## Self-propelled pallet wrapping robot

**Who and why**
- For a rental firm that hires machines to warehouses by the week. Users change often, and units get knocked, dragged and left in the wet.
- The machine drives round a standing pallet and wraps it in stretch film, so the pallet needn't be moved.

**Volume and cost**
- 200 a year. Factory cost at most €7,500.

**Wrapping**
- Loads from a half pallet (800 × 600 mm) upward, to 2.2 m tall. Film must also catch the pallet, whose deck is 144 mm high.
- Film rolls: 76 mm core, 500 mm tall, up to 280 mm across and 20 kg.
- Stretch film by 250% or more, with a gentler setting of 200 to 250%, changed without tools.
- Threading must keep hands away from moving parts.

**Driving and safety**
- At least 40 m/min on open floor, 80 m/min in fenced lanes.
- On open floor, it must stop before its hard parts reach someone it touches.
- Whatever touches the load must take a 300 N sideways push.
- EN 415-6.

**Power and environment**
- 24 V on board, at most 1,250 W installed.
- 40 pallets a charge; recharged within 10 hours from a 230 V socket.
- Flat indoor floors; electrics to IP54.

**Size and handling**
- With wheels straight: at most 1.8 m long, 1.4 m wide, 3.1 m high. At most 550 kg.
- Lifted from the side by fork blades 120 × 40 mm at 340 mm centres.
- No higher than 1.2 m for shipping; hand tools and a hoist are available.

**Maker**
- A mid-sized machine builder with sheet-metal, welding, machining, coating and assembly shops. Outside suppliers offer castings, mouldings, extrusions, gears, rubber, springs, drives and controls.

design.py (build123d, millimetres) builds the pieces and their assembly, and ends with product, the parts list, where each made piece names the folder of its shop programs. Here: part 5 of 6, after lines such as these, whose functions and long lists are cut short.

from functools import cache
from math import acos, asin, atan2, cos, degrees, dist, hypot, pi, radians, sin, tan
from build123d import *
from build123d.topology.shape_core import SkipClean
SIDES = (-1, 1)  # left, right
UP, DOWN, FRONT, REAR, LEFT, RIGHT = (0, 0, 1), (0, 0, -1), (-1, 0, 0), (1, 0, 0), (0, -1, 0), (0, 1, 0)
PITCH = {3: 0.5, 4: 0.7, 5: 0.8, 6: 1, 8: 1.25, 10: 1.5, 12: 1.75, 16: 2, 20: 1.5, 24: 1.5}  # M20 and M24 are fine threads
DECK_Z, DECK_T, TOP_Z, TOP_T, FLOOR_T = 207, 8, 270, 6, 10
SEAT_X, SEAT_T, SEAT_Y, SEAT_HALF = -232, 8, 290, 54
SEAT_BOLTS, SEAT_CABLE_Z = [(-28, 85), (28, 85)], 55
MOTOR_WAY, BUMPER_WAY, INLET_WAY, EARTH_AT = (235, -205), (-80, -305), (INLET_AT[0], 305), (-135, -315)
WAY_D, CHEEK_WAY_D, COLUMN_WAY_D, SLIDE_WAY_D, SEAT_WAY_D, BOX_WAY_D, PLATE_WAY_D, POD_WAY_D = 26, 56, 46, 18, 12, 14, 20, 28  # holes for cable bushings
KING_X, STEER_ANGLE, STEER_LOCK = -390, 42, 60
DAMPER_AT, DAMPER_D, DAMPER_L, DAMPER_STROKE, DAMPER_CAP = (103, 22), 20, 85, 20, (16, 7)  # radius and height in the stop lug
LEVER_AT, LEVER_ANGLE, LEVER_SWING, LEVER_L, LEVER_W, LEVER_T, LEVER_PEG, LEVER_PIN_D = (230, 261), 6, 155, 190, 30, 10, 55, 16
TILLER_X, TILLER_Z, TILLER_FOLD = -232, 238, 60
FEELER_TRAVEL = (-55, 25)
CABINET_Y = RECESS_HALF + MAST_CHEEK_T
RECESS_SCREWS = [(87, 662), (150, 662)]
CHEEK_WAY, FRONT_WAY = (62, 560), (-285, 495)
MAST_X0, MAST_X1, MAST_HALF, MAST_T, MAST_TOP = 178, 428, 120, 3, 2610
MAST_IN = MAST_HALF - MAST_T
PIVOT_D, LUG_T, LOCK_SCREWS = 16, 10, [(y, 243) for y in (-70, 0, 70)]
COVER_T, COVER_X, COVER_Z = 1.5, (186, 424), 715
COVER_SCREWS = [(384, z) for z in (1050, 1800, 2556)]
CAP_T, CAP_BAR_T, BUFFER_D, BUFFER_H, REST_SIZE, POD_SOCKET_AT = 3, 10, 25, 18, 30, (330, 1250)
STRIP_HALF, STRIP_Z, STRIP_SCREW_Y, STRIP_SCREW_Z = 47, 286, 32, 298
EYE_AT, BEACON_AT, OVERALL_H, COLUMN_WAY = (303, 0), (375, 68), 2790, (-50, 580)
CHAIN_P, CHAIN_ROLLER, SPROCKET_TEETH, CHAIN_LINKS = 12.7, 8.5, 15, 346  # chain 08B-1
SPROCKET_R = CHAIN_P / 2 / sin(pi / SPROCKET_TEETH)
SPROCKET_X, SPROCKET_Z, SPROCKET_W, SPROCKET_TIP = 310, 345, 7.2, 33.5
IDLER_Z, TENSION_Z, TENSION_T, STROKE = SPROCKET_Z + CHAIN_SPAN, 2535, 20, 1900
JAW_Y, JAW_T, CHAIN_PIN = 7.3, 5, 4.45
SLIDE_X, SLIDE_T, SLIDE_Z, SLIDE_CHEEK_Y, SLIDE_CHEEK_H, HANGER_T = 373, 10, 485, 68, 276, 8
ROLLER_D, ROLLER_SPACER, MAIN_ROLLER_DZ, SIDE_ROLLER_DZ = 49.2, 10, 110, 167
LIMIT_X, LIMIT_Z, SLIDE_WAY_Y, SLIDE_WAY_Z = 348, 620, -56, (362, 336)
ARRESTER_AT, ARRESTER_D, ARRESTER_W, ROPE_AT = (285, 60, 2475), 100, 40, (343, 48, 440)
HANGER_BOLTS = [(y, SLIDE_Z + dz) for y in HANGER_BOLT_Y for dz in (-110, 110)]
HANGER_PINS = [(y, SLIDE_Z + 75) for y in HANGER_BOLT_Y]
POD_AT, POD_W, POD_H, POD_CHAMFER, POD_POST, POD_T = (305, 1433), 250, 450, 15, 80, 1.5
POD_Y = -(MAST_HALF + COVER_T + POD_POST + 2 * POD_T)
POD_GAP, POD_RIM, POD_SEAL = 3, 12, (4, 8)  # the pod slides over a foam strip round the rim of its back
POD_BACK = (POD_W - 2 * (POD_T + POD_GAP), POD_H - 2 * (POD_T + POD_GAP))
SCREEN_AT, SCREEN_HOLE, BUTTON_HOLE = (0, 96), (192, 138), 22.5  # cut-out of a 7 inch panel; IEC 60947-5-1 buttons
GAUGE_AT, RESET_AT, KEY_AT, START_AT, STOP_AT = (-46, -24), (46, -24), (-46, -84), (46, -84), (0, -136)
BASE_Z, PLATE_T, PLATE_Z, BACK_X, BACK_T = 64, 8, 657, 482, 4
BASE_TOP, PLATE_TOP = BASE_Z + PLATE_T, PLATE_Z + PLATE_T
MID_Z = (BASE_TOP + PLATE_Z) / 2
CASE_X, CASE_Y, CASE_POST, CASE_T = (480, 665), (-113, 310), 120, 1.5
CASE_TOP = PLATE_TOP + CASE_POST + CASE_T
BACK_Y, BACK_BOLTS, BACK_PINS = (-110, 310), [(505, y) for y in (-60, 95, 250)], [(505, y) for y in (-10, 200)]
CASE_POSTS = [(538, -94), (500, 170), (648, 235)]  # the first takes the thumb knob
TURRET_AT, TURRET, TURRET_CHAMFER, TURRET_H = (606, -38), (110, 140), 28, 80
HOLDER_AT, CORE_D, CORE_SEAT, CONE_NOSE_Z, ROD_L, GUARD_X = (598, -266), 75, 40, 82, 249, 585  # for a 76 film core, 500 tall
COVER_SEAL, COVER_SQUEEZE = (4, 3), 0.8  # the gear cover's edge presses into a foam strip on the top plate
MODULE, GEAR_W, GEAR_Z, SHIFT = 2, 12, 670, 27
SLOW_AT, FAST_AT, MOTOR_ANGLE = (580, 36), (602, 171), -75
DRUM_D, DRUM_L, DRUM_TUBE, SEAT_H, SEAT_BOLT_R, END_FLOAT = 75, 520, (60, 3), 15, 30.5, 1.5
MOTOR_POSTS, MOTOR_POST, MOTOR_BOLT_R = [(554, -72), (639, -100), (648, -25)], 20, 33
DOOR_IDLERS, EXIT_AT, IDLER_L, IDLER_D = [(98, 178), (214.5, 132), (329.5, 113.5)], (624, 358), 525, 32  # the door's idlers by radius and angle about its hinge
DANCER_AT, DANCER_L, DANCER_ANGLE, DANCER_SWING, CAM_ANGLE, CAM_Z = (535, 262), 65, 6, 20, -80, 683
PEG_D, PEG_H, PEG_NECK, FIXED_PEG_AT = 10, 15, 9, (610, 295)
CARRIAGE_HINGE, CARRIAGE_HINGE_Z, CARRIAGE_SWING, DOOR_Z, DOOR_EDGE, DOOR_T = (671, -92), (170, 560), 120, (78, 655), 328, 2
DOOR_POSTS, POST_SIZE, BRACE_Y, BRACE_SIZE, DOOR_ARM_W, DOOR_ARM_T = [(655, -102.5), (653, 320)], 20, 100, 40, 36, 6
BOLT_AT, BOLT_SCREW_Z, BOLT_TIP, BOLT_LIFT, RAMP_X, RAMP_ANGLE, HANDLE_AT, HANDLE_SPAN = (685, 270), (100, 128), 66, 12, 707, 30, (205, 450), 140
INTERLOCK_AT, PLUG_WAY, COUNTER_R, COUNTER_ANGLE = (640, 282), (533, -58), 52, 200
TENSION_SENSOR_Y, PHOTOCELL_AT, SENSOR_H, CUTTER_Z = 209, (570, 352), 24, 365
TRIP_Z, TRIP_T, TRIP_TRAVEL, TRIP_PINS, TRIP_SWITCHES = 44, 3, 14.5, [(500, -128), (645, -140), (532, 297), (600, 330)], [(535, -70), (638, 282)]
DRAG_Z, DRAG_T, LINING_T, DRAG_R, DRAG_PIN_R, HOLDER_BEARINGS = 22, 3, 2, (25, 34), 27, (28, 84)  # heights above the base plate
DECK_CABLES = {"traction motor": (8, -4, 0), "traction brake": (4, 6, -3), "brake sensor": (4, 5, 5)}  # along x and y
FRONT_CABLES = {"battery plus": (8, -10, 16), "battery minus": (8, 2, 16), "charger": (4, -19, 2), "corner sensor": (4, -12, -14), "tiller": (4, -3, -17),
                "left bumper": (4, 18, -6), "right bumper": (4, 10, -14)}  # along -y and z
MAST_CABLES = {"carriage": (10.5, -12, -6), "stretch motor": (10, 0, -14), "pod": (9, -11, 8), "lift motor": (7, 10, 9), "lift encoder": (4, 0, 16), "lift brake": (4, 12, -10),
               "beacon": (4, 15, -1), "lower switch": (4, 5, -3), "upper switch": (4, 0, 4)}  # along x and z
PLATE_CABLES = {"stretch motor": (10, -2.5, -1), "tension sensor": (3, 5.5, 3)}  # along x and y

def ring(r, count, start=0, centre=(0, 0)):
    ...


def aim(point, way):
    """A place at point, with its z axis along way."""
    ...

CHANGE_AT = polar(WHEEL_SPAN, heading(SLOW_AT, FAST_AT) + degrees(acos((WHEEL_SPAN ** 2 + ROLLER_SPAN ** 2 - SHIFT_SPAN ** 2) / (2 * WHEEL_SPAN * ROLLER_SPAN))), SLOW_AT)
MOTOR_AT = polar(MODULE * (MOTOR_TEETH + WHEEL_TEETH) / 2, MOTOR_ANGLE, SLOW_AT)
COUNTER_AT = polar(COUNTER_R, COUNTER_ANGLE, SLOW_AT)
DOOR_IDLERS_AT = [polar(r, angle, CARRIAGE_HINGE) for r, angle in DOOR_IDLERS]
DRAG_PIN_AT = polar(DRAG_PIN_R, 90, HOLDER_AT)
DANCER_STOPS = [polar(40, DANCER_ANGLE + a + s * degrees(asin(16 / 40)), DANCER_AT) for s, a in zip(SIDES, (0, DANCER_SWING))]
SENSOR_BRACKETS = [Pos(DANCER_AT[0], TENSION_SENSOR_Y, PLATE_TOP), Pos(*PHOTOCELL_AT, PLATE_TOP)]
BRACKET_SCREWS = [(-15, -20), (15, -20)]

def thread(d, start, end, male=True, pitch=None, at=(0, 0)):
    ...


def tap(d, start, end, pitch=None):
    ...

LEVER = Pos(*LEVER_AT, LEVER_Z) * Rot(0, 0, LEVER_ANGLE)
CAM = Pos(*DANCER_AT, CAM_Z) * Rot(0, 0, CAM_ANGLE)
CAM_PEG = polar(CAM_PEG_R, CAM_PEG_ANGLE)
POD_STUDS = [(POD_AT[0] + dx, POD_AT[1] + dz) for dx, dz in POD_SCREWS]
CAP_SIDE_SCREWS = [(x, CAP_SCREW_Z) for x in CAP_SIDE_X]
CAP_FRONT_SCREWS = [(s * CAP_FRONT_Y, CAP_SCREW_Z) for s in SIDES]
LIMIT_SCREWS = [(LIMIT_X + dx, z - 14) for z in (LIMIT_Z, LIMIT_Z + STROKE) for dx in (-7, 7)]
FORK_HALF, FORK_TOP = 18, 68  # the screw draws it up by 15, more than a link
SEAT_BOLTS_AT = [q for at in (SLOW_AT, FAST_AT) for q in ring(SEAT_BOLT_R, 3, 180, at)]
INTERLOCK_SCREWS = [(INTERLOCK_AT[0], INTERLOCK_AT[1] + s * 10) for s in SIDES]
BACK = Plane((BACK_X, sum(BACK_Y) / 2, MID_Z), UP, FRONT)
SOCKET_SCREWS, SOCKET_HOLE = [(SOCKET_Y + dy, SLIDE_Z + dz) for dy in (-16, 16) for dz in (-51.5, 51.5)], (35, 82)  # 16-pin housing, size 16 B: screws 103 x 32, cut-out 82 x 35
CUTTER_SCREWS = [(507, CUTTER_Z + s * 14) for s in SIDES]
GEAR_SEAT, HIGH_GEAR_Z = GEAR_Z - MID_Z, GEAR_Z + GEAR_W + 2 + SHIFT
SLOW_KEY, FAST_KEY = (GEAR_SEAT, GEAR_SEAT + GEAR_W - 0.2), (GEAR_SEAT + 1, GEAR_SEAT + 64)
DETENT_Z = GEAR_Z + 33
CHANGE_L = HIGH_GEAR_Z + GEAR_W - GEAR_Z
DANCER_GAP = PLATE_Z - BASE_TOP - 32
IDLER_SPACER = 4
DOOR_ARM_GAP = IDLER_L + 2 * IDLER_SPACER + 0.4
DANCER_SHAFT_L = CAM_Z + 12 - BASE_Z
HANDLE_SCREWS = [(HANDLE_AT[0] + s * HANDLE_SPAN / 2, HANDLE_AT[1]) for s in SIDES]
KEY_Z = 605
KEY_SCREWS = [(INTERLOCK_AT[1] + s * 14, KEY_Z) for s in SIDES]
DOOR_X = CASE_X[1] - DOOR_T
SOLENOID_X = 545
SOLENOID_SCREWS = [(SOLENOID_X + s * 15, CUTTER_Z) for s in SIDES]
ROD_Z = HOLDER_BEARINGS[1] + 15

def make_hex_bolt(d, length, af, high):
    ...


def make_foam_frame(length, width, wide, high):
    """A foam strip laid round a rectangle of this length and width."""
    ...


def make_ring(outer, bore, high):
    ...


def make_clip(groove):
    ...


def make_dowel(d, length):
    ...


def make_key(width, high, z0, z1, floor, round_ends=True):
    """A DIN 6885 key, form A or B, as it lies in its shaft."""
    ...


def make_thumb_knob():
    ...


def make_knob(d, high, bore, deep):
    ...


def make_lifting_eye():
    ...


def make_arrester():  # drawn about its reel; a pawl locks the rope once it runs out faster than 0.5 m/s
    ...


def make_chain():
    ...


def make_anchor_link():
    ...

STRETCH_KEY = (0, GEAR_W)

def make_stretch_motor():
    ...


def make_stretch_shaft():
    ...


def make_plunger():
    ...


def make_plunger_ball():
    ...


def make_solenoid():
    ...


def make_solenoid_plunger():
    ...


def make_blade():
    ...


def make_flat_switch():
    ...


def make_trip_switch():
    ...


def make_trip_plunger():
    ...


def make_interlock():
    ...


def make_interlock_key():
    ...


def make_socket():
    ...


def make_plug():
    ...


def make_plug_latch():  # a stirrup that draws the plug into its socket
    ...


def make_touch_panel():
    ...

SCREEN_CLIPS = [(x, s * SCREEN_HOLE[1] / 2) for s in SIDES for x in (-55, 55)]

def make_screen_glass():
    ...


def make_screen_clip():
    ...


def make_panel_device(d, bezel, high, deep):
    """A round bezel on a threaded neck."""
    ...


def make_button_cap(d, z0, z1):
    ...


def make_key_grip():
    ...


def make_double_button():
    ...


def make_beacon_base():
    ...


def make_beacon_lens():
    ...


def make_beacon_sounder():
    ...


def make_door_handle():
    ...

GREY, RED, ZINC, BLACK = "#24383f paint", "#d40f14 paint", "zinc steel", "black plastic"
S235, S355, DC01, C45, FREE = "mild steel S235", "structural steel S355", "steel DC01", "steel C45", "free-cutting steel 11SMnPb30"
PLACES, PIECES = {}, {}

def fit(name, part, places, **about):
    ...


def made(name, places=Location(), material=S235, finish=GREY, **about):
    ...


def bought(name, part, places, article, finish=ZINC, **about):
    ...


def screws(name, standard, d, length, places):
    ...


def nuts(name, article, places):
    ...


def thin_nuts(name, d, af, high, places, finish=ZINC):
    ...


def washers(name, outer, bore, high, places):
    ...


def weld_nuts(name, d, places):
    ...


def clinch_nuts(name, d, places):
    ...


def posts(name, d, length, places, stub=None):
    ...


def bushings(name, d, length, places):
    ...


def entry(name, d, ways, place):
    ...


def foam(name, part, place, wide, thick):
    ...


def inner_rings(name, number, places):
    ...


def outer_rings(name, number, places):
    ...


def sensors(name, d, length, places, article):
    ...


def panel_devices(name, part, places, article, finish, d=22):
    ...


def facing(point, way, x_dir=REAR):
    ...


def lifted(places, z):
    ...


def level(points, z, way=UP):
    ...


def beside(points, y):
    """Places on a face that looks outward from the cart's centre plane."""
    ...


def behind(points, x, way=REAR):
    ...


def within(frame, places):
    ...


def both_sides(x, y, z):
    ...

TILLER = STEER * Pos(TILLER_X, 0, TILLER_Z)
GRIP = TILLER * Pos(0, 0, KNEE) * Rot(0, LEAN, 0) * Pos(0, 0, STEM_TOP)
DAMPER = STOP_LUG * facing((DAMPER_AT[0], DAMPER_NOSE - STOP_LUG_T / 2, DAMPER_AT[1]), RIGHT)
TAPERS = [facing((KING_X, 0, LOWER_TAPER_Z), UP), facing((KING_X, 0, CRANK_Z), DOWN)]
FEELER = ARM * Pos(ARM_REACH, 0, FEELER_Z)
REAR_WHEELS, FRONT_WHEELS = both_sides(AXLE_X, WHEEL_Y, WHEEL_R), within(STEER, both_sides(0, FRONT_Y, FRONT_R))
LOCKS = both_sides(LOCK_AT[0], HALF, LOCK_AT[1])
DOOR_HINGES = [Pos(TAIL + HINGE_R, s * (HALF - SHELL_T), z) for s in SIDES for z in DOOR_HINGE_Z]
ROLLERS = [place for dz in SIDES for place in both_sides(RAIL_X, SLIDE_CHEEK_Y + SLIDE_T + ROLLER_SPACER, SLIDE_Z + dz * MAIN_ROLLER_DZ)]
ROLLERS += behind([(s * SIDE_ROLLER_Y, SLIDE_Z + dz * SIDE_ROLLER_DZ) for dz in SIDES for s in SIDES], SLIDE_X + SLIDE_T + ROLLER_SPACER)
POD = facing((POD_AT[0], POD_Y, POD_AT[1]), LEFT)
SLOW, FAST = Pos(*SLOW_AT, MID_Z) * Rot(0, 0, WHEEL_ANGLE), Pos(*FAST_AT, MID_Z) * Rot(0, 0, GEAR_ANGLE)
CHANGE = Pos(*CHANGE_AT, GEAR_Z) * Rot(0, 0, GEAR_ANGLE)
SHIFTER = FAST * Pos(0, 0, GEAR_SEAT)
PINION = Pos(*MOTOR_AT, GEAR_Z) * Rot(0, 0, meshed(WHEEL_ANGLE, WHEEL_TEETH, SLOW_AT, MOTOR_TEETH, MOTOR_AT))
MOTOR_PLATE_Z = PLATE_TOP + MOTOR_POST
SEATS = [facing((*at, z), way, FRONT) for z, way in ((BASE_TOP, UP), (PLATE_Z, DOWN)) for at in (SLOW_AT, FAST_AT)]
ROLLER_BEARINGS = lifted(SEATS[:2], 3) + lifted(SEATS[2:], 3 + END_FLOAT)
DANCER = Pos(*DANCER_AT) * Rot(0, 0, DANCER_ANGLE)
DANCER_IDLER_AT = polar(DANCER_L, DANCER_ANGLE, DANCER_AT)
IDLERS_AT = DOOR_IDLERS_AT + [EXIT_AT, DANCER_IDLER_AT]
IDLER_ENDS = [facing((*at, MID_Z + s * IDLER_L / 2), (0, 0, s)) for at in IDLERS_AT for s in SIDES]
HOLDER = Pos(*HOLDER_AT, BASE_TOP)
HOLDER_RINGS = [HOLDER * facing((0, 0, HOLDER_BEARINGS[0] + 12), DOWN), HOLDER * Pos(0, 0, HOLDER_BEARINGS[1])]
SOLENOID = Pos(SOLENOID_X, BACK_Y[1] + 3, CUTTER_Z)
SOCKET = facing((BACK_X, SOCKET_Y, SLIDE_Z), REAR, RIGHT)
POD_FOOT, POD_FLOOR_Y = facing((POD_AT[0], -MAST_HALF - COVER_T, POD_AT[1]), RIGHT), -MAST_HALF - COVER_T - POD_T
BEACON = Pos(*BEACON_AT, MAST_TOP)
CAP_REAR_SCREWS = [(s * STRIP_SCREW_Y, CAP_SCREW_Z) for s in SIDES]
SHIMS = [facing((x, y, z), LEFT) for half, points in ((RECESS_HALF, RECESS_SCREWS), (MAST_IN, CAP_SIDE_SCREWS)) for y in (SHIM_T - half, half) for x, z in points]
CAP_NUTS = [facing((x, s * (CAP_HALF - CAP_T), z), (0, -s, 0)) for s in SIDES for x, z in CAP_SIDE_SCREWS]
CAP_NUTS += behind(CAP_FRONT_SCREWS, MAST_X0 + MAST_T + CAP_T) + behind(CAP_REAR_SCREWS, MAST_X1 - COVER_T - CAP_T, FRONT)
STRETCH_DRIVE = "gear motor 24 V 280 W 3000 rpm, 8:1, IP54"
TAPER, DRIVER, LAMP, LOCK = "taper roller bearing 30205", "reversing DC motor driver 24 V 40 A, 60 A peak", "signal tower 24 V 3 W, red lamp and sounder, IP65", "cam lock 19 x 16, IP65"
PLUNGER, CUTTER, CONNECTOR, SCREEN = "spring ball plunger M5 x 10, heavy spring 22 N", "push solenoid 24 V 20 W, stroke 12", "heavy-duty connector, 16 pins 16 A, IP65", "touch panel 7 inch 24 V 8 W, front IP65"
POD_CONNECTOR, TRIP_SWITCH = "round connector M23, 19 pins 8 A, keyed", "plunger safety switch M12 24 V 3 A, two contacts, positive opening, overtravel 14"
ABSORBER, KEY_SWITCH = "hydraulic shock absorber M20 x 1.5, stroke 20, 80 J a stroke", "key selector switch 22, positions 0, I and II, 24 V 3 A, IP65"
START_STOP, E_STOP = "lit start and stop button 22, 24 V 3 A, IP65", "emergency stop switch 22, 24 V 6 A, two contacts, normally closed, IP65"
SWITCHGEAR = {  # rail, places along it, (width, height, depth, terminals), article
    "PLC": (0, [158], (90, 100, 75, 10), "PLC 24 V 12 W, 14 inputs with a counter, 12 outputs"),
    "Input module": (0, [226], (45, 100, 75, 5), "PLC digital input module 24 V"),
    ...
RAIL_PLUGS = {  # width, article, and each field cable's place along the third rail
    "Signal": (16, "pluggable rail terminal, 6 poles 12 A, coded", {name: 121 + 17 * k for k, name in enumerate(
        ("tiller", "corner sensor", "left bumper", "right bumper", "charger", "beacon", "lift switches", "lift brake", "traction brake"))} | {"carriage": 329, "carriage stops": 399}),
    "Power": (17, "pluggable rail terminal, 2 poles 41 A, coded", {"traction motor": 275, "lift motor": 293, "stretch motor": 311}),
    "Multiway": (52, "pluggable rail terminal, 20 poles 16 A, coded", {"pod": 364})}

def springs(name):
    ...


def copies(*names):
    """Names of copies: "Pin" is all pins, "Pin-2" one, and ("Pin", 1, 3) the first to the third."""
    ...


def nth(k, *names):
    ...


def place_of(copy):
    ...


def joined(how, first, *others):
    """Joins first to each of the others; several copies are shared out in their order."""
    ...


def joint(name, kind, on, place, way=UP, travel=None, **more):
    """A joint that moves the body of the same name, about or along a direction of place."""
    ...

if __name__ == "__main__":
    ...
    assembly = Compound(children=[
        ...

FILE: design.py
        *screws("Sprocket bolt", "ISO4762", 10, 60, beside([(SPROCKET_X, IDLER_Z)], -FORK_HALF - 5)),  # Sprocket bolt
        *nuts("Sprocket nut", "ISO7040 M10", beside([(SPROCKET_X, IDLER_Z)], FORK_HALF + 5)),  # Sprocket nut
        *fit("Tension screw", make_hex_bolt(10, 55, 16, 6.4), Pos(SPROCKET_X, 0, TENSION_Z + TENSION_T), bought="ISO4017 M10x55"),  # Tension screw
        *weld_nuts("Fork nut", 10, facing((SPROCKET_X, 0, IDLER_Z + FORK_TOP - 5), DOWN)),  # Fork nut
        *nuts("Tension nut", "ISO4035 M10", Pos(SPROCKET_X, 0, IDLER_Z + FORK_TOP)),  # Tension nut
        *bought("Chain", make_chain(), Pos(SPROCKET_X, 0, SPROCKET_Z), f"roller chain 08B-1, {CHAIN_LINKS} links", "blackened steel", grams=3100),  # Chain
        *bought("Load arrester", make_arrester(), Pos(*ARRESTER_AT), "retracting load arrester 120 kg, wire rope 5 x 2.5 m", "yellow plastic", grams=1300, threads=[thread(10, TENSION_Z - ARRESTER_AT[2], TENSION_Z - ARRESTER_AT[2] - 18, False, at=(SPROCKET_X - ARRESTER_AT[0], 0))]),  # Load arrester
        *screws("Arrester screw", "ISO4762", 10, 35, Pos(SPROCKET_X, ARRESTER_AT[1], TENSION_Z + TENSION_T)),  # Arrester screw
        *bought("Limit switch", make_flat_switch(), [facing((LIMIT_X, MAST_IN, LIMIT_Z + z), LEFT) for z in (0, STROKE)], "flat inductive switch 24 V, range 5", "yellow plastic", grams=40, threads=[thread(4, 0, 8, False, at=(s * 7, -14)) for s in SIDES]),  # Limit switch
        *screws("Limit screw", "ISO7380", 4, 10, beside(LIMIT_SCREWS, MAST_HALF)),  # Limit screw
        *made("Slot strip", Pos(MAST_X1, 0, 0), DC01),  # Slot strip
        *clinch_nuts("Strip nut", 5, behind([(s * STRIP_SCREW_Y, STRIP_SCREW_Z) for s in SIDES], MAST_X1 - COVER_T, FRONT)),  # Strip nut
        *screws("Strip screw", "ISO7380", 5, 16, behind([(s * STRIP_SCREW_Y, STRIP_SCREW_Z) for s in SIDES], MAST_X1 + LUG_T)),  # Strip screw
        *made("Mast cap", Pos(0, 0, MAST_TOP)),  # Mast cap
        *made("Cap bar", Pos(0, 0, MAST_TOP - CAP_T)),  # Cap bar
        *clinch_nuts("Cap nut", 5, CAP_NUTS),  # Cap nut
        *made("Side cover", Pos(0, -MAST_HALF, 0), DC01),  # Side cover
        *screws("Cap screw", "ISO7380", 5, 12, beside(CAP_SIDE_SCREWS, -MAST_HALF - COVER_T) + beside(CAP_SIDE_SCREWS, MAST_HALF) + behind(CAP_FRONT_SCREWS, MAST_X0, FRONT) + behind(CAP_REAR_SCREWS, MAST_X1)),  # Cap screw
        *screws("Cover screw", "ISO7380", 5, 8, beside(COVER_SCREWS, -MAST_HALF - COVER_T)),  # Cover screw
        *bought("Lifting eye", make_lifting_eye(), Pos(*EYE_AT, MAST_TOP), "eye bolt DIN 580 M10", threads=[thread(10, -17, 0)]),  # Lifting eye
        *panel_devices("Beacon base", make_beacon_base(), BEACON, LAMP, "#1d2b30 plastic"),  # Beacon base
        *bought("Beacon lens", make_beacon_lens(), BEACON, LAMP, "#f01428 plastic", material="PC", grams=60),  # Beacon lens
        *bought("Beacon sounder", make_beacon_sounder(), BEACON, LAMP, "#1d2b30 plastic", material="PC", grams=60),  # Beacon sounder
        *thin_nuts("Beacon nut", 22, 26, 5, level([BEACON_AT], MAST_TOP - CAP_T, DOWN)),  # Beacon nut
        *made("Pod back", POD_FOOT, DC01, RED),  # Pod back
        *foam("Pod seal", make_foam_frame(*POD_BACK, *POD_SEAL), POD_FOOT * Pos(0, 0, -POD_RIM), *POD_SEAL[::-1]),  # Pod seal
        *bushings("Pod grommet", POD_WAY_D, 2.5, beside([POD_SOCKET_AT], POD_FLOOR_Y)),  # Pod grommet
        *posts("Pod post", 6, POD_POST, beside(POD_STUDS, POD_FLOOR_Y), 10),  # Pod post
        *made("Pod", POD, DC01, RED),  # Pod
        *screws("Pod screw", "ISO7380", 6, 10, beside(POD_STUDS, POD_Y)),  # Pod screw
        *bought("Touch panel", make_touch_panel(), POD * Pos(*SCREEN_AT), SCREEN, "#262d33 plastic", material="ABS V0", grams=550),  # Touch panel
        *bought("Screen glass", make_screen_glass(), POD * Pos(*SCREEN_AT), SCREEN, "#9fb9bf plastic", material="glass", grams=50),  # Screen glass
        *bought("Screen clip", make_screen_clip(), [POD * Pos(*SCREEN_AT) * Pos(x, y) * Rot(0, 0, 0 if y > 0 else 180) for x, y in SCREEN_CLIPS], "panel mounting clip", BLACK, material="PA6"),  # Screen clip
        *panel_devices("Battery gauge", make_panel_device(52, 58, 6, 45), POD * Pos(*GAUGE_AT), "battery gauge 24 V, 52 round, with low-voltage cut-off contact, front IP65", "#33383c plastic", 52),  # Battery gauge
        *thin_nuts("Gauge nut", 52, 58, 8, POD * facing((*GAUGE_AT, -POD_T), DOWN), BLACK),  # Gauge nut
        *panel_devices("Reset button", make_panel_device(22, 29, 10, 45), POD * Pos(*RESET_AT), "push button 22, 24 V 3 A, IP65", "#2a5fd0 plastic"),  # Reset button
        *panel_devices("Power switch", make_panel_device(22, 29, 9, 45), POD * Pos(*KEY_AT), KEY_SWITCH, "chrome"),  # Power switch
        *bought("Switch grip", make_key_grip(), POD * Pos(*KEY_AT) * Rot(0, 0, -50), KEY_SWITCH, BLACK, material="PC"),  # Switch grip
        *panel_devices("Start button", make_double_button(), POD * Pos(*START_AT), START_STOP, "light grey plastic"),  # Start button
        *bought("Start key", make_button_cap(20, 9, 12), POD * Pos(*START_AT) * Pos(0, 13), START_STOP, "green plastic", material="PC"),  # Start key
        *bought("Stop key", make_button_cap(20, 9, 14), POD * Pos(*START_AT) * Pos(0, -13), START_STOP, "red plastic", material="PC"),  # Stop key
        *panel_devices("Emergency stop", make_panel_device(22, 62, 8, 45), POD * Pos(*STOP_AT), E_STOP, "#f5d20a plastic"),  # Emergency stop
        *bought("Stop mushroom", make_knob(38, 28, 6, 4), POD * Pos(*STOP_AT, 8), E_STOP, "#b5121b plastic", material="PC"),  # Stop mushroom
        *thin_nuts("Button nut", 22, 26, 5, within(POD, level([RESET_AT, KEY_AT, START_AT, STOP_AT], -POD_T, DOWN)), BLACK),  # Button nut
        *made("Slide plate", Pos(SLIDE_X, 0, SLIDE_Z)),  # Slide plate
        *made("Slide cheek", [Pos(0, s * (SLIDE_CHEEK_Y + SLIDE_T / 2), SLIDE_Z) for s in SIDES]),  # Slide cheek
        *made("Hanger", Pos(BACK_X, 0, SLIDE_Z)),  # Hanger
        *made("Chain anchor", [Pos(0, s * (JAW_Y + JAW_T / 2), SLIDE_Z) for s in SIDES]),  # Chain anchor
        *bought("Anchor link", make_anchor_link(), both_sides(SPROCKET_X + SPROCKET_R, 0, SLIDE_Z), "connecting link 08B-1 with long pins and spring clip", "blackened steel"),  # Anchor link
        *made("Rope lug", Pos(0, *ROPE_AT[1:])),  # Rope lug
        *made("Limit flag", Pos(0, 0, LIMIT_Z)),  # Limit flag
        *fit("Hanging pin", make_dowel(12, 24), behind(HANGER_PINS, BACK_X - HANGER_T), bought="ISO2338 12x24"),  # Hanging pin
        *made("Roller spacer", lifted(ROLLERS, -ROLLER_SPACER), FREE, ZINC),  # Roller spacer
        *made("Guide roller", ROLLERS, "PA6", "white plastic"),  # Guide roller
        *outer_rings("Guide outer ring", 6200, ROLLERS),  # Guide outer ring
        *inner_rings("Guide inner ring", 6200, ROLLERS),  # Guide inner ring
        *bought("Roller ring", make_ring(30.2, 22, 0.5), lifted(ROLLERS, 9), "toothed self-locking ring for a bore of 30", "blackened steel"),  # Roller ring
        *screws("Guide screw", "ISO4762", 10, 30, lifted(ROLLERS, 9)),  # Guide screw
        *made("Base plate", Pos(0, 0, BASE_Z), finish=RED),  # Base plate
        *made("Top plate", Pos(0, 0, PLATE_Z), finish=GREY),  # Top plate
        *made("Back plate", BACK.location, finish=RED),  # Back plate
        *weld_nuts("Frame nut", 8, level(BACK_BOLTS, BASE_TOP + BACK_T) + level(BACK_BOLTS, PLATE_Z - BACK_T, DOWN)),  # Frame nut
        *fit("Frame pin", make_dowel(8, 12), level(BACK_PINS, BASE_Z) + level(BACK_PINS, PLATE_TOP, DOWN), bought="ISO2338 8x12"),  # Frame pin
        *screws("Frame screw", "ISO7380", 8, 20, level(BACK_BOLTS, BASE_Z, DOWN) + level(BACK_BOLTS, PLATE_TOP)),  # Frame screw
        *screws("Carriage screw", "ISO4762", 6, 12, behind(HANGER_BOLTS, BACK_X + BACK_T)),  # Carriage screw
        *made("Bearing seat", SEATS, S355, ZINC),  # Bearing seat
        *screws("Seat screw", "ISO7380", 6, 20, level(SEAT_BOLTS_AT, BASE_Z, DOWN) + level(SEAT_BOLTS_AT, PLATE_TOP)),  # Seat screw
        *outer_rings("Roller outer ring", 6005, ROLLER_BEARINGS),  # Roller outer ring
        *inner_rings("Roller inner ring", 6005, ROLLER_BEARINGS),  # Roller inner ring
        *bought("Wave washer", make_ring(46.5, 39, END_FLOAT), lifted(SEATS[2:], 3), "wave washer for a bearing of 47, free height 3, 100 N as fitted", "blackened steel", material="spring steel", grams=2),  # Wave washer
        *made("Slow shaft", SLOW, S355, "steel"),  # Slow shaft
        *made("Fast shaft", FAST, S355, "steel"),  # Fast shaft
        *made("Roller tube", [SLOW, FAST], finish="steel"),  # Roller tube
        *made("Roller disc", [roller * Pos(0, 0, s * (DRUM_L / 2 - 7)) for roller in (SLOW, FAST) for s in SIDES], finish="steel"),  # Roller disc
        *made("Roller sleeve", [SLOW, FAST], "TPU", "#1e2430 rubber"),  # Roller sleeve
        *bought("Slow key", make_key(6, 6, *SLOW_KEY, 6.5, False), SLOW, "key DIN 6885 B 6 x 6, cut to length", "steel"),  # Slow key
        *bought("Fast key", make_key(5, 5, *FAST_KEY, 4.5), FAST, "key DIN 6885 A 5 x 5 x 63", "steel"),  # Fast key
        *made("Low wheel", SLOW * Pos(0, 0, GEAR_SEAT), C45, "blackened steel"),  # Low wheel
        *made("Gear stud", Pos(*CHANGE_AT, PLATE_TOP), S355),  # Gear stud
        *made("Change pinion", CHANGE, C45, "blackened steel"),  # Change pinion
        *bought("Change bush", make_ring(19, 15, 20), [CHANGE * facing((0, 0, 20), DOWN), CHANGE * Pos(0, 0, CHANGE_L - 20)], "oil-filled sintered bronze bush 15 x 19 x 20", "bronze", material="sintered bronze"),  # Change bush
        *washers("Stud washer", 22, 6.4, 2, CHANGE * Pos(0, 0, CHANGE_L + 0.3)),  # Stud washer
        *screws("Stud screw", "ISO7380", 6, 12, CHANGE * Pos(0, 0, CHANGE_L + 2.3)),  # Stud screw
        *made("Shift pinion", SHIFTER, C45, "blackened steel"),  # Shift pinion
        *made("Second pinion", [SHIFTER * Pos(0, 0, GEAR_W + 2), CHANGE * Pos(0, 0, CHANGE_L - GEAR_W)], C45, "blackened steel"),  # Second pinion
        *made("Shift stem", SHIFTER * Pos(0, 0, 40), "aluminium 6061-T6", "aluminium"),  # Shift stem
        *bought("Ratio knob", make_knob(32, 22, 8, 14), SHIFTER * Pos(0, 0, 122), "mushroom knob 32, M8", "#d40f14 plastic", material="bakelite", threads=[thread(8, 0, 14, False)]),  # Ratio knob
        *bought("Detent", make_plunger(), SHIFTER * facing((-7.6, 0, DETENT_Z - GEAR_Z), FRONT, UP), PLUNGER, grams=1, threads=[thread(5, 0, 10)]),  # Detent
        *bought("Detent ball", make_plunger_ball(), SHIFTER * Pos(-7.97, 0, DETENT_Z - GEAR_Z), PLUNGER, "steel"),  # Detent ball
        *posts("Motor post", 6, MOTOR_POST, level(MOTOR_POSTS, PLATE_TOP)),  # Motor post
        *made("Motor plate", Pos(0, 0, MOTOR_PLATE_Z), finish=ZINC),  # Motor plate

        *screws("Motor plate screw", "ISO4762", 6, 16, level(MOTOR_POSTS, MOTOR_PLATE_Z + 6)),  # Motor plate screw
        *bought("Stretch motor", make_stretch_motor(), Pos(*MOTOR_AT, MOTOR_PLATE_Z + 6), STRETCH_DRIVE, "black paint", grams=4300, threads=[thread(5, 0, 12, False, at=at) for at in ring(MOTOR_BOLT_R, 4, 45)]),  # Stretch motor
        *bought("Stretch shaft", make_stretch_shaft(), PINION, STRETCH_DRIVE, "steel", grams=150, threads=[thread(5, 0.3, 12, False)]),  # Stretch shaft
        *screws("Motor screw", "ISO10642", 5, 16, level(ring(MOTOR_BOLT_R, 4, 45, MOTOR_AT), MOTOR_PLATE_Z, DOWN)),  # Motor screw
        *bought("Pinion key", make_key(5, 5, *STRETCH_KEY, 4.5, False), PINION, "key DIN 6885 B 5 x 5 x 12", "steel"),  # Pinion key
        *made("Motor pinion", PINION, C45, "blackened steel"),  # Motor pinion
        *washers("Pinion washer", 22, 5.3, 1.5, level([MOTOR_AT], GEAR_Z, DOWN)),  # Pinion washer
        *screws("Pinion screw", "ISO7380", 5, 10, level([MOTOR_AT], GEAR_Z - 1.5, DOWN)),  # Pinion screw
        *made("Door idler shaft", level(DOOR_IDLERS_AT, MID_Z), FREE, ZINC),  # Door idler shaft
        *made("Idler shaft", level([EXIT_AT], MID_Z), FREE, ZINC),  # Idler shaft
        *made("Dancer idler shaft", level([DANCER_IDLER_AT], MID_Z), FREE, ZINC),  # Dancer idler shaft
        *made("Idler tube", level(IDLERS_AT, MID_Z), "aluminium 6061-T6", "aluminium"),  # Idler tube
        *outer_rings("Idler outer ring", 6001, lifted(IDLER_ENDS, -8)),  # Idler outer ring
        *inner_rings("Idler inner ring", 6001, lifted(IDLER_ENDS, -8)),  # Idler inner ring
        *fit("Idler clip", make_clip(8), IDLER_ENDS[-4:], bought="DIN6799 8"),  # Idler clip
        *bought("Idler spacer", make_ring(16, 12.2, IDLER_SPACER), IDLER_ENDS[:-4], "steel spacer ring 12 x 16 x 4"),  # Idler spacer
        *screws("Idler screw", "ISO7380", 6, 16, level([EXIT_AT] + DOOR_POSTS, BASE_Z, DOWN) + level([EXIT_AT] + DOOR_POSTS, PLATE_TOP)),  # Idler screw
        *screws("Arm screw", "ISO7380", 6, 16, [facing((*at, MID_Z + s * (DOOR_ARM_GAP / 2 + DOOR_ARM_T)), (0, 0, s)) for at in DOOR_IDLERS_AT for s in SIDES]),  # Arm screw
        *made("Dancer shaft", CAM * Pos(0, 0, 12 - DANCER_SHAFT_L / 2), finish=ZINC),  # Dancer shaft
        *made("Dancer arm", [DANCER * Pos(0, 0, MID_Z + s * (DANCER_GAP / 2 + 4)) for s in SIDES], finish=ZINC),  # Dancer arm
        *screws("Dancer screw", "ISO7380", 6, 16, [facing((*DANCER_IDLER_AT, MID_Z + s * (DANCER_GAP / 2 + 8)), (0, 0, s)) for s in SIDES]),  # Dancer screw
        *made("Dancer bush", level([DANCER_AT], BASE_TOP) + level([DANCER_AT], PLATE_Z, DOWN), "phosphor bronze", "bronze"),  # Dancer bush
        *fit("Dancer stop", make_dowel(8, 24), level(DANCER_STOPS, BASE_Z), bought="ISO2338 8x24"),  # Dancer stop
        *made("Dancer cam", CAM, finish=ZINC),  # Dancer cam
        *screws("Cam set screw", "ISO4026", 5, 25, CAM * aim((0, -20, 6), LEFT)),  # Cam set screw
        *made("Spring peg", [CAM * facing((*CAM_PEG, 0), DOWN), Pos(*FIXED_PEG_AT, PLATE_TOP)], FREE, ZINC),  # Spring peg
        *springs("Dancer spring"),  # Dancer spring
        *made("Sensor bracket", SENSOR_BRACKETS, finish=ZINC),  # Sensor bracket
        *screws("Bracket screw", "ISO7380", 5, 10, [place for bracket in SENSOR_BRACKETS for place in within(bracket, level(BRACKET_SCREWS, 3))]),  # Bracket screw
        *sensors("Tension sensor", 18, 55, SENSOR_BRACKETS[0] * aim((0, 27, SENSOR_H), RIGHT), "inductive analogue sensor M18 24 V, range 8"),  # Tension sensor
        *sensors("Photocell", 18, 50, SENSOR_BRACKETS[1] * aim((0, 25, SENSOR_H), RIGHT), "diffuse photocell sensor M18 24 V, range 2500"),  # Photocell
        *thin_nuts("Sensor nut", 18, 24, 4, [bracket * place for bracket in SENSOR_BRACKETS for place in (facing((0, 0, SENSOR_H), LEFT), facing((0, 3, SENSOR_H), RIGHT))]),  # Sensor nut
        *sensors("Film counter", 12, 45, Pos(*COUNTER_AT, GEAR_Z - 2), "inductive switch M12 24 V, range 4"),  # Film counter
        *nuts("Counter nut", "ISO4035 M12x1", level([COUNTER_AT], PLATE_Z, DOWN)),  # Counter nut
        *bought("Interlock", make_interlock(), Pos(*INTERLOCK_AT, PLATE_Z), "safety door switch 24 V 3 A, two contacts, normally closed", BLACK, material="PA6-GF30", grams=90, threads=[thread(4, 0, -10, False, at=(0, s * 10)) for s in SIDES]),  # Interlock
        *screws("Interlock screw", "ISO7380", 4, 16, level(INTERLOCK_SCREWS, PLATE_TOP)),  # Interlock screw
        *bought("Socket", make_socket(), SOCKET, CONNECTOR, "aluminium", grams=150),  # Socket
        *bought("Plug", make_plug(), SOCKET, CONNECTOR, "aluminium", grams=200),  # Plug
        *bought("Plug latch", make_plug_latch(), SOCKET, "locking clip for a connector of size 16 B", grams=40),  # Plug latch
        *screws("Socket screw", "ISO4762", 4, 12, behind(SOCKET_SCREWS, BACK_X + 5)),  # Socket screw
        *made("Cutter bracket", Pos(0, BACK_Y[1], 0), finish=RED),  # Cutter bracket
        *screws("Cutter screw", "ISO7380", 4, 8, beside(CUTTER_SCREWS, BACK_Y[1] + 3)),  # Cutter screw
        *bought("Solenoid", make_solenoid(), SOLENOID, CUTTER, grams=220, threads=[tap(4, (x - SOLENOID_X, 0, 0), (x - SOLENOID_X, 6, 0)) for x, _ in SOLENOID_SCREWS]),  # Solenoid
        *bought("Solenoid plunger", make_solenoid_plunger(), SOLENOID, CUTTER, "steel", grams=35, threads=[tap(3, (36, 13.3, 0), (36, 18, 0))]),  # Solenoid plunger
        *screws("Solenoid screw", "ISO7380", 4, 8, [facing((x, BACK_Y[1], z), LEFT) for x, z in SOLENOID_SCREWS]),  # Solenoid screw
        *bought("Blade", make_blade(), SOLENOID * Pos(0, 13, 0), "pointed film blade 0.6", "steel"),  # Blade
        *screws("Blade screw", "ISO4762", 3, 8, SOLENOID * facing((36, 9.5, 0), LEFT)),  # Blade screw
        *made("Door post", level(DOOR_POSTS, MID_Z), finish=RED),  # Door post
        *made("Entry guard", Pos(0, DOOR_POSTS[0][1] - POST_SIZE / 2, 0), finish=RED),  # Entry guard
        *made("Carriage door", finish=RED),  # Carriage door
        *made("Door arm", [Pos(0, 0, MID_Z + s * (DOOR_ARM_GAP + DOOR_ARM_T) / 2) for s in SIDES], finish=RED),  # Door arm
        *made("Door brace", Pos(DOOR_X - BRACE_SIZE / 2, BRACE_Y, MID_Z), finish=RED),  # Door brace
        *bought("Door handle", make_door_handle(), behind([HANDLE_AT], CASE_X[1]), "bow handle 140, M6", BLACK, material="PA6", threads=[thread(6, 0, 12, False, at=(s * HANDLE_SPAN / 2, 0)) for s in SIDES]),  # Door handle
        *screws("Handle screw", "ISO7380", 6, 12, behind(HANDLE_SCREWS, DOOR_X, FRONT)),  # Handle screw
        *bought("Interlock key", make_interlock_key(), Pos(DOOR_X, INTERLOCK_AT[1], KEY_Z), "actuator key for the door interlock", threads=[tap(4, (0, s * 14, 0), (-5, s * 14, 0)) for s in SIDES]),  # Interlock key
        *screws("Key screw", "ISO7380", 4, 6, behind(KEY_SCREWS, CASE_X[1])),  # Key screw
        *made("Bolt guide", Pos(*BOLT_AT), finish=ZINC),  # Bolt guide
        *screws("Guide fixing", "ISO4762", 6, 12, behind([(BOLT_AT[1], z) for z in BOLT_SCREW_Z], DOOR_X, FRONT)),  # Guide fixing
        *nuts("Guide nut", "ISO4032 M6", behind([(BOLT_AT[1], z) for z in BOLT_SCREW_Z], CASE_X[1] + 3)),  # Guide nut
        *made("Door bolt", Pos(*BOLT_AT, BOLT_TIP), FREE, ZINC),  # Door bolt
        *fit("Bolt clip", make_clip(8), Pos(*BOLT_AT, DOOR_Z[0] + 3) * Rot(0, 0, 180), bought="DIN6799 8"),  # Bolt clip
        *springs("Bolt spring"),  # Bolt spring
        *bought("Bolt knob", make_knob(25, 20, 6, 14), Pos(*BOLT_AT, BOLT_TIP + 102), "mushroom knob 25, M6", BLACK, material="bakelite", threads=[thread(6, 0, 14, False)]),  # Bolt knob
        *posts("Cover post", 6, CASE_POST, level(CASE_POSTS, PLATE_TOP)),  # Cover post
        *made("Gear cover", Pos(sum(CASE_X) / 2, sum(CASE_Y) / 2, CASE_TOP), DC01, RED),  # Gear cover
        *foam("Cover seal", make_foam_frame(*[b - a - 2 * COVER_SEAL[0] for a, b in (CASE_X, CASE_Y)], *COVER_SEAL), Pos(sum(CASE_X) / 2, sum(CASE_Y) / 2, PLATE_TOP), *COVER_SEAL),  # Cover seal
        *bought("Stem seal", make_ring(24, 13.6, 3), Pos(*FAST_AT, CASE_TOP), "self-adhesive felt ring 24 x 3 for a shaft of 14", "grey plastic", material="felt"),  # Stem seal
        *made("Motor housing", [Pos(*TURRET_AT, CASE_TOP) * Rot(0, 0, a) for a in (0, 180)], DC01, RED),  # Motor housing
        *made("Housing lid", Pos(*TURRET_AT, CASE_TOP + TURRET_H - CASE_T), DC01, RED),  # Housing lid
        *bought("Cover knob", make_thumb_knob(), level(CASE_POSTS[:1], CASE_TOP), "thumb screw 25, M6 x 10", BLACK, material="PA6", threads=[thread(6, -10, 0)]),  # Cover knob
        *screws("Gear cover screw", "ISO7380", 6, 10, level(CASE_POSTS[1:], CASE_TOP)),  # Gear cover screw
        *bushings("Grommet", WAY_D, 8, level([MOTOR_WAY, BUMPER_WAY], DECK_Z, DOWN) + level([BUMPER_WAY], TOP_Z)),  # Grommet
        *entry("Deck grommet", WAY_D, DECK_CABLES, level([MOTOR_WAY], TOP_Z)),  # Deck grommet
        *entry("Front grommet", CHEEK_WAY_D, FRONT_CABLES, facing((1, *FRONT_WAY), FRONT, LEFT)),  # Front grommet
        *entry("Plate grommet", PLATE_WAY_D, PLATE_CABLES, level([PLUG_WAY], PLATE_TOP)),  # Plate grommet
        *entry("Cheek grommet", CHEEK_WAY_D, MAST_CABLES, beside([CHEEK_WAY], -CABINET_Y)),  # Cheek grommet
        *bushings("Column grommet", COLUMN_WAY_D, 8, behind([COLUMN_WAY], MAST_X0, FRONT)),  # Column grommet
        *bushings("Slide grommet", SLIDE_WAY_D, 11, behind([(SLIDE_WAY_Y, z) for z in SLIDE_WAY_Z], SLIDE_X, FRONT)),  # Slide grommet
        *bushings("Bumper grommet", SEAT_WAY_D, 17, behind([(s * SEAT_Y, SEAT_CABLE_Z) for s in SIDES], SEAT_X + SEAT_T)),  # Bumper grommet
        *bushings("Box grommet", BOX_WAY_D, 4, GRIP * Pos(0, 0, 2)),  # Box grommet
        *made("Roll spindle", HOLDER, C45, ZINC),  # Roll spindle
        *screws("Spindle screw", "ISO7380", 10, 25, level([HOLDER_AT], BASE_Z, DOWN)),  # Spindle screw
        *fit("Drag pin", make_dowel(8, 32), Pos(*DRAG_PIN_AT, BASE_Z), bought="ISO2338 8x32"),  # Drag pin
        *springs("Drag spring"),  # Drag spring
        *made("Drag ring", HOLDER * Pos(0, 0, DRAG_Z), finish=ZINC),  # Drag ring
        *bought("Drag lining", make_ring(2 * DRAG_R[1], 2 * DRAG_R[0], LINING_T), HOLDER * Pos(0, 0, DRAG_Z + DRAG_T), "friction lining ring 68 x 50 x 2", "#6b5a45 plastic", material="phenolic laminate"),  # Drag lining
        *outer_rings("Holder outer ring", 6005, HOLDER_RINGS),  # Holder outer ring
        *inner_rings("Holder inner ring", 6005, HOLDER_RINGS),  # Holder inner ring
        *made("Holder spacer", HOLDER * Pos(0, 0, HOLDER_BEARINGS[0] + 12), FREE, ZINC),  # Holder spacer
        *made("Roll cone", HOLDER, "PA6", "#d5dcb4 plastic"),  # Roll cone
        *fit("Holder washer", make_ring(30, 17, 3), HOLDER * Pos(0, 0, ROD_Z - 3), bought="ISO7089 M16"),  # Holder washer
        *made("Roll rod", HOLDER * Pos(0, 0, ROD_Z), FREE, ZINC),  # Roll rod
        *made("Roll knob", HOLDER * Pos(0, 0, ROD_Z + ROD_L), "acetal (POM)", BLACK),  # Roll knob
        *made("Trip plate", Pos(0, 0, TRIP_Z), "aluminium 5052-H32", RED),  # Trip plate
        *made("Trip pin", level(TRIP_PINS, TRIP_Z), FREE, ZINC),  # Trip pin
        *screws("Trip screw", "ISO7380", 5, 10, level(TRIP_PINS, TRIP_Z - TRIP_T, DOWN)),  # Trip screw
        *bought("Trip switch", make_trip_switch(), level(TRIP_SWITCHES, BASE_TOP), TRIP_SWITCH, BLACK, grams=45, threads=[thread(12, -11, 0, pitch=1)]),  # Trip switch
        *bought("Trip plunger", make_trip_plunger(), level(TRIP_SWITCHES, TRIP_Z), TRIP_SWITCH, "steel", grams=8),  # Trip plunger
    ])

    SIDE_NAMES = list(enumerate(("left", "right"), 1))
    GUIDES, IDLERS, TRIPS = range(1, len(ROLLERS) + 1), range(1, len(IDLERS_AT) + 1), range(1, len(TRIP_SWITCHES) + 1)
    IDLER_CARRIERS = ["carriage door"] * len(DOOR_IDLERS) + ["slide", "dancer"]
    MAST_SCREWS = [f"mast screw {k}" for k in range(1, len(LOCK_SCREWS) + 1)]
    DOOR_STIFFENERS, RECESS_SHIMS, CAP_SHIMS = {"left": ["Door rib"], "right": []}, ("Shim", 1, 2 * len(RECESS_SCREWS)), ("Shim", 2 * len(RECESS_SCREWS) + 1, len(SHIMS))
    POD_PARTS = ("Pod", "Touch panel", "Screen glass", "Screen clip", "Battery gauge", "Gauge nut", "Reset button", "Power switch", "Switch grip", "Start button", "Start key", "Stop key", "Emergency stop", "Stop mushroom", "Button nut")
    bodies = {
        "chassis": copies("Deck"),
        **{f"{side} wheel": nth(k, "Half shaft", "Wheel key", "Rear rim", "Rear tyre", "Wheel washer", "Wheel nut") for k, side in SIDE_NAMES},
        "brake lever": copies("Brake lever"),
        "steering": copies("Taper cone", "Head plate", "Head side", "Head nose", "Front axle", "Anchor pin", "Tiller cheek", "Fold stop", "Stop lug", "Damper body", "Damper nut", "Feeler stub", "Kingpin", "Kingpin bolt", "Crank key", "Crank", "Kingpin washer", "Kingpin nut", "Steering peg-1",
                           ("Axle washer", 1, 2), ("Axle screw", 1, 2), "Cheek pin", "Cheek clip", "Tiller spring", "Feeler socket", "Feeler riser", "Feeler reach", "Spindle clamp", "Feeler screw"),
        "damper": copies("Damper rod"),
        **{f"{side} front wheel": nth(k, "Front rim", "Front tyre") for k, side in SIDE_NAMES},
        "tiller": copies("Tiller stem", "Tiller boss", "Tiller lug", "Tiller loop", "Button box", "Box grommet", "Tiller button", "Tiller nut", "Box plug"),
        "clamp knob": copies("Clamp knob"),
        "feeler height": copies("Feeler spindle", "Spindle knob", "Axle washer-3", "Axle screw-3"),
        "feeler wheel": copies("Feeler rim", "Feeler tyre"),
        "spring lever": copies("Spring lever", "Steering peg-2", "Lever pin", "Lever clip", "Lever grip"),
        **{f"{side} door": nth(k, "Cabinet door", "Lock barrel", "Lock nut") + copies(("Hinge socket", 2 * k - 1, 2 * k), *DOOR_STIFFENERS[side]) for k, side in SIDE_NAMES},
        **{f"{side} lock": nth(k, "Lock core", "Lock cam", "Cam screw") for k, side in SIDE_NAMES},
        **{name: nth(k, "Mast screw") for k, name in enumerate(MAST_SCREWS, 1)},
        "mast": copies("Mast foot", "Column", "Column side", "Left rail", "Right rail", "Pod nut", "Link pad", "Chain trough", "End link-1", ("Link screw", 1, 2), "Tension bar", "Foot lug", "Pivot boss", "Buffer",
                       "Lift gearbox", "Lift motor", "Lift brake", "Lift encoder", "Load arrester", "Arrester screw", "Gearbox bolt", "Sprocket inner ring", "Sprocket spacer", "Tension fork", "Sprocket bolt", "Sprocket nut",
                       "Tension screw", "Tension nut", "Fork nut", "Chain", "Limit switch", "Limit screw", "Slot strip", "Strip nut", "Strip screw", "Mast cap", "Cap bar", "Cap nut", "Side cover", "Cap screw", "Cover screw", "Lifting eye",
                       "Beacon base", "Beacon lens", "Beacon sounder", "Beacon nut", "Pod socket", "Socket nut", "Pod plug", "Column grommet", CAP_SHIMS, "Pod back", "Pod seal", "Pod grommet", "Pod post", "Pod screw", *POD_PARTS),
        "drive sprocket": copies("Lift shaft", "Sprocket key", "Drive sprocket", "Shaft washer-1", "Shaft screw-1"),
        "top sprocket": copies("Top sprocket", "Sprocket outer ring"),
        "slide": copies("Slide plate", "Slide cheek", "Hanger", "Chain anchor", "Anchor link", "Rope lug", "Limit flag", "End link-2", ("Link screw", 3, 4), "Hanging pin", "Roller spacer", "Guide inner ring", "Guide screw",
                        "Base plate", "Top plate", "Back plate", "Frame nut", "Frame pin", "Frame screw", "Carriage screw", "Bearing seat", "Seat screw", "Roller outer ring", "Wave washer", "Gear stud", "Stud washer", "Stud screw",
                        "Motor post", "Motor plate", "Motor plate screw", "Stretch motor", "Motor screw", "Idler shaft", ("Idler inner ring", 7, 8), ("Idler clip", 1, 2), "Idler screw", "Dancer bush", "Dancer stop", "Spring peg-2", "Dancer spring",
                        "Sensor bracket", "Bracket screw", "Tension sensor", "Photocell", "Sensor nut", "Film counter", "Counter nut", "Interlock", "Interlock screw", "Trip switch", "Socket", "Plug", "Plug latch", "Socket screw",
                        "Cutter bracket", "Cutter screw", "Solenoid", "Solenoid screw", "Plate grommet", "Slide grommet", "Door post", "Entry guard", ("Hinge pin", 5, 6), "Cover post", "Gear cover", "Cover seal", "Stem seal", "Motor housing", "Housing lid", "Cover knob", "Gear cover screw",
                        "Roll spindle", "Spindle screw", "Drag pin", "Drag spring", "Drag ring", "Drag lining", "Holder inner ring", "Holder spacer", "Holder washer", "Roll rod", "Roll knob"),
        **{f"guide roller {k}": nth(k, "Guide roller", "Guide outer ring", "Roller ring") for k in GUIDES},
        "stretch motor": copies("Stretch shaft", "Pinion key", "Motor pinion", "Pinion washer", "Pinion screw"),
        "slow roller": copies("Slow shaft", "Roller tube-1", ("Roller disc", 1, 2), "Roller sleeve-1", "Roller inner ring-1", "Roller inner ring-3", "Slow key", "Low wheel", "Shaft washer-2", "Shaft screw-2"),
        "change pinion": copies("Change pinion", "Change bush", "Second pinion-2"),
        "fast roller": copies("Fast shaft", "Roller tube-2", ("Roller disc", 3, 4), "Roller sleeve-2", "Roller inner ring-2", "Roller inner ring-4", "Fast key"),
        "ratio shift": copies("Shift pinion", "Second pinion-1", "Shift stem", "Ratio knob", "Detent"),
        "detent": copies("Detent ball"),
        "dancer": copies("Dancer shaft", "Dancer arm", "Dancer screw", "Dancer idler shaft", ("Idler inner ring", 9, 10), ("Idler clip", 3, 4), "Dancer cam", "Cam set screw", "Spring peg-1"),
        **{f"idler {k}": copies(f"Idler tube-{k}", ("Idler outer ring", 2 * k - 1, 2 * k)) for k in IDLERS},
        "cutter": copies("Solenoid plunger", "Blade", "Blade screw"),
        "carriage door": copies("Carriage door", "Door arm", "Door brace", ("Hinge socket", 5, 6), "Door idler shaft", ("Idler inner ring", 1, 6), "Idler spacer", "Arm screw",
                                "Door handle", "Handle screw", "Interlock key", "Key screw", "Bolt guide", "Guide fixing", "Guide nut", "Bolt spring"),
        "door bolt": copies("Door bolt", "Bolt clip", "Bolt knob"),
        "trip plate": copies("Trip plate", "Trip pin", "Trip screw"),
        **{f"trip switch {k}": nth(k, "Trip plunger") for k in TRIPS},
        "roll holder": copies("Roll cone", "Holder outer ring")}

    # The stainless button box is welded with 309L filler, and masked when the tiller is coated.
    joins = [
        *joined("weld", "Deck", "Axle nut", "Fork rib", "Front rib", "Bulkhead", "Rear wall", "Nose band", "Left skirt", "Right skirt"),
        *joined("weld", "Top deck", "Fork rib", "Front rib", "Rear wall", "Nose band", "Left skirt", "Right skirt", "Mast cheek", "Lever bracket", "Door stile", "Door frame", "Cabinet front", "Cabinet shell"),
        *joined("weld", "Hood tab-1", "Left skirt"), *joined("weld", "Hood tab-2", "Right skirt"), *joined("weld", "Hood tab-3", "Nose band"),
        *joined("weld", "Steering peg-1", "Crank"), *joined("weld", "Spring lever", "Steering peg-2", "Lever pin"),
        *joined("weld", "Floor", "Bulkhead", "Left skirt", "Right skirt", "Bumper seat"),
        *joined("weld", "Mast rest", "Mast cheek"), *joined("weld", "Cabinet shell", "Mast cheek", ("Hinge pin", 1, 4)), *joined("weld", "Cabinet shell-2", "Door stile"),
        *joined("weld", "Cabinet shell-1", "Door frame", "Cabinet front"), *joined("weld", "Cabinet front", "Door frame", "Mast cheek-1"),
        *joined("weld", "Cabinet door", ("Hinge socket", 1, 4)), *joined("weld", "Cabinet door-1", "Door rib"),
        *joined("weld", "Hood top", "Hood wall", "Recess cheek"),
        *joined("weld", "Head plate", "Head side", "Tiller cheek", "Feeler stub", "Stop lug"),
        *joined("weld", "Head side", "Head nose", "Front axle", "Anchor pin"),
        *joined("weld", "Tiller cheek", "Fold stop"),
        *joined("weld", "Tiller stem", "Tiller boss", "Tiller lug", "Tiller loop", "Button box"),
        *joined("weld", "Feeler riser", "Feeler socket", "Feeler reach"), *joined("weld", "Feeler reach", "Spindle clamp"),
        *joined("weld", "Left housing lid", "Left housing wall", "Housing back-1"), *joined("weld", "Right housing lid", "Right housing wall", "Housing back-2"),
        *joined("weld", "Column", "Column side", "Mast foot", "Right rail", "Link pad", "Chain trough", "Tension bar", "Pivot boss", "Foot lug"),
        *joined("weld", "Column side", "Left rail", "Mast foot", "Tension bar", "Foot lug"), *joined("weld", "Mast foot", "Foot lug"),
        *joined("weld", "Slide plate", "Slide cheek", "Chain anchor", "Rope lug", "Limit flag"), *joined("weld", "Hanger", "Slide cheek"),
        *joined("weld", "Slow shaft", ("Roller disc", 1, 2)), *joined("weld", "Fast shaft", ("Roller disc", 3, 4)), *joined("weld", "Roller tube", "Roller disc"),
        *joined("weld", "Dancer shaft", "Dancer arm"), *joined("weld", "Back plate", "Frame nut"), *joined("weld", "Tension fork", "Fork nut"), *joined("weld", "Mast cap", "Cap bar"),
        *joined("weld", "Door post-1", "Entry guard", ("Hinge pin", 5, 6)), *joined("weld", "Carriage door", "Door arm", "Door brace", ("Hinge socket", 5, 6)), *joined("weld", "Door brace", "Door arm"), *joined("weld", "Top plate", "Gear stud"),
        *joined("weld", "Motor housing", "Gear cover", "Housing lid"),
        *joined("press", "Kingpin housing", "Taper cup"), *joined("press", "Kingpin", "Taper cone-1"), *joined("press", "Button box", "Box plug", "Box grommet"), *joined("press", "Slot strip", "Strip nut"),
        *joined("press", "Top sprocket", "Sprocket outer ring"), *joined("press", "Guide roller", "Guide outer ring"), *joined("press", "Hanger", "Hanging pin"),
        *joined("press", "Slow shaft", "Roller inner ring-1", "Roller inner ring-3"), *joined("press", "Fast shaft", "Roller inner ring-2", "Roller inner ring-4"),
        *joined("press", "Shift pinion", "Second pinion-1"), *joined("press", "Change pinion", "Second pinion-2", "Change bush"), *joined("press", "Idler tube", "Idler outer ring"),
        *joined("press", "Base plate", "Dancer bush-1", "Dancer stop", ("Frame pin", 1, 2), "Drag pin"), *joined("press", "Top plate", "Dancer bush-2", ("Frame pin", 3, 4), "Spring peg-2"),
        *joined("press", "Dancer cam", "Spring peg-1"), *joined("press", "Roll cone", "Holder outer ring"),
        *joined("press", "Guide roller", "Roller ring"), *joined("press", "Switchgear plate", "Plate nut"), *joined("press", "Column", "Pod nut"), *joined("press", "Mast cap", "Cap nut"),
        *joined("press", "Deck", ("Grommet", 1, 2)), *joined("press", "Top deck", "Grommet-3", "Deck grommet", "Lever gaiter"), *joined("press", "Top plate", "Plate grommet"), *joined("press", "Mast cheek-1", "Cheek grommet"),
        *joined("press", "Column", "Column grommet"), *joined("press", "Slide plate", "Slide grommet"), *joined("press", "Bumper seat", "Bumper grommet"),
        *joined("press", "Cabinet front", "Front grommet"), *joined("press", "Pod back", "Pod grommet"),
        *joined("glue", "Door frame", "Door gasket"), *joined("glue", "Pod back", "Pod seal"), *joined("glue", "Top plate", "Cover seal"), *joined("glue", "Gear cover", "Stem seal"),
        *joined("glue", "Bumper band", "Bumper facing"), *joined("glue", "Roller tube", "Roller sleeve"), *joined("glue", "Touch panel", "Screen glass"), *joined("glue", "Drag ring", "Drag lining"),
        *joined("snap", "Hood wall", "Hood grip"), *joined("snap", "Cheek pin", "Cheek clip"), *joined("snap", "Lever pin", "Lever clip"), *joined("snap", "Stop pin", "Stop clip"), *joined("snap", "Mast pin", "Mast clip"), *joined("snap", "Door bolt", "Bolt clip"),
        *joined("snap", "Idler shaft", ("Idler clip", 1, 2)), *joined("snap", "Dancer idler shaft", ("Idler clip", 3, 4)), *joined("snap", "Mounting rail-3", *[f"{kind} socket" for kind in RAIL_PLUGS]),
        *joined("clamp", "Touch panel", "Screen clip"), *joined("clamp", "Plug latch", "Socket", "Plug"),
        *joined("clamp", "Chain anchor", "Anchor link"),
        *[j for name, (rail, *_) in SWITCHGEAR.items() for j in joined("snap", f"Mounting rail-{rail + 1}", name)]]

    LOOSEN, UNSCREW, LOCK_TURN, BRAKE_SWING, CUTTER_STROKE = 360, 5040, 90, 18, 12
    DOOR_SWING = (198, 166)  # until they meet the lowered carriage
    STEER_RANGE = (STEER_ANGLE - STEER_LOCK, STEER_ANGLE + STEER_LOCK)
    joints = [
        *[joint(f"{side} wheel", "hinge", "chassis", REAR_WHEELS[k - 1], (0, 0, -SIDES[k - 1])) for k, side in SIDE_NAMES],
        joint("brake lever", "hinge", "chassis", place_of("Brake lever-1"), RIGHT, (0, BRAKE_SWING), holds_by=["Brake lever-1", "Traction brake-1"]),
        joint("steering", "hinge", "chassis", TAPERS[0], UP, STEER_RANGE), joint("damper", "slide", "steering", DAMPER, UP, (0, DAMPER_STROKE)),
        *[joint(f"{side} front wheel", "hinge", "steering", FRONT_WHEELS[k - 1], (0, 0, -SIDES[k - 1])) for k, side in SIDE_NAMES],
        joint("tiller", "hinge", "steering", TILLER, LEFT, (0, TILLER_FOLD)),
        joint("clamp knob", "screw", "steering", place_of("Clamp knob-1"), UP, (0, LOOSEN), pitch=PITCH[10]),
        joint("feeler height", "slide", "steering", FEELER, UP, FEELER_TRAVEL, after={"clamp knob": LOOSEN}, holds_by=["Clamp knob-1", "Feeler spindle-1"]),
        joint("feeler wheel", "hinge", "feeler height", FEELER),
        joint("spring lever", "hinge", "chassis", LEVER, UP, (0, LEVER_SWING), after={"right lock": LOCK_TURN, "right door": 120, "steering": STEER_ANGLE}),
        *[joint(f"{side} lock", "hinge", f"{side} door", LOCKS[k - 1], UP, (0, LOCK_TURN), holds_by=nth(k, "Lock core", "Lock barrel")) for k, side in SIDE_NAMES],
        *[joint(f"{side} door", "hinge", "chassis", DOOR_HINGES[2 * k - 1], (0, 0, -SIDES[k - 1]), (0, DOOR_SWING[k - 1]), after={f"{side} lock": LOCK_TURN}, lifts_off=True) for k, side in SIDE_NAMES],
        *[joint(name, "screw", "chassis", PLACES["Mast screw"][k], UP, (0, UNSCREW), pitch=PITCH[10], comes_out=True) for k, name in enumerate(MAST_SCREWS)],
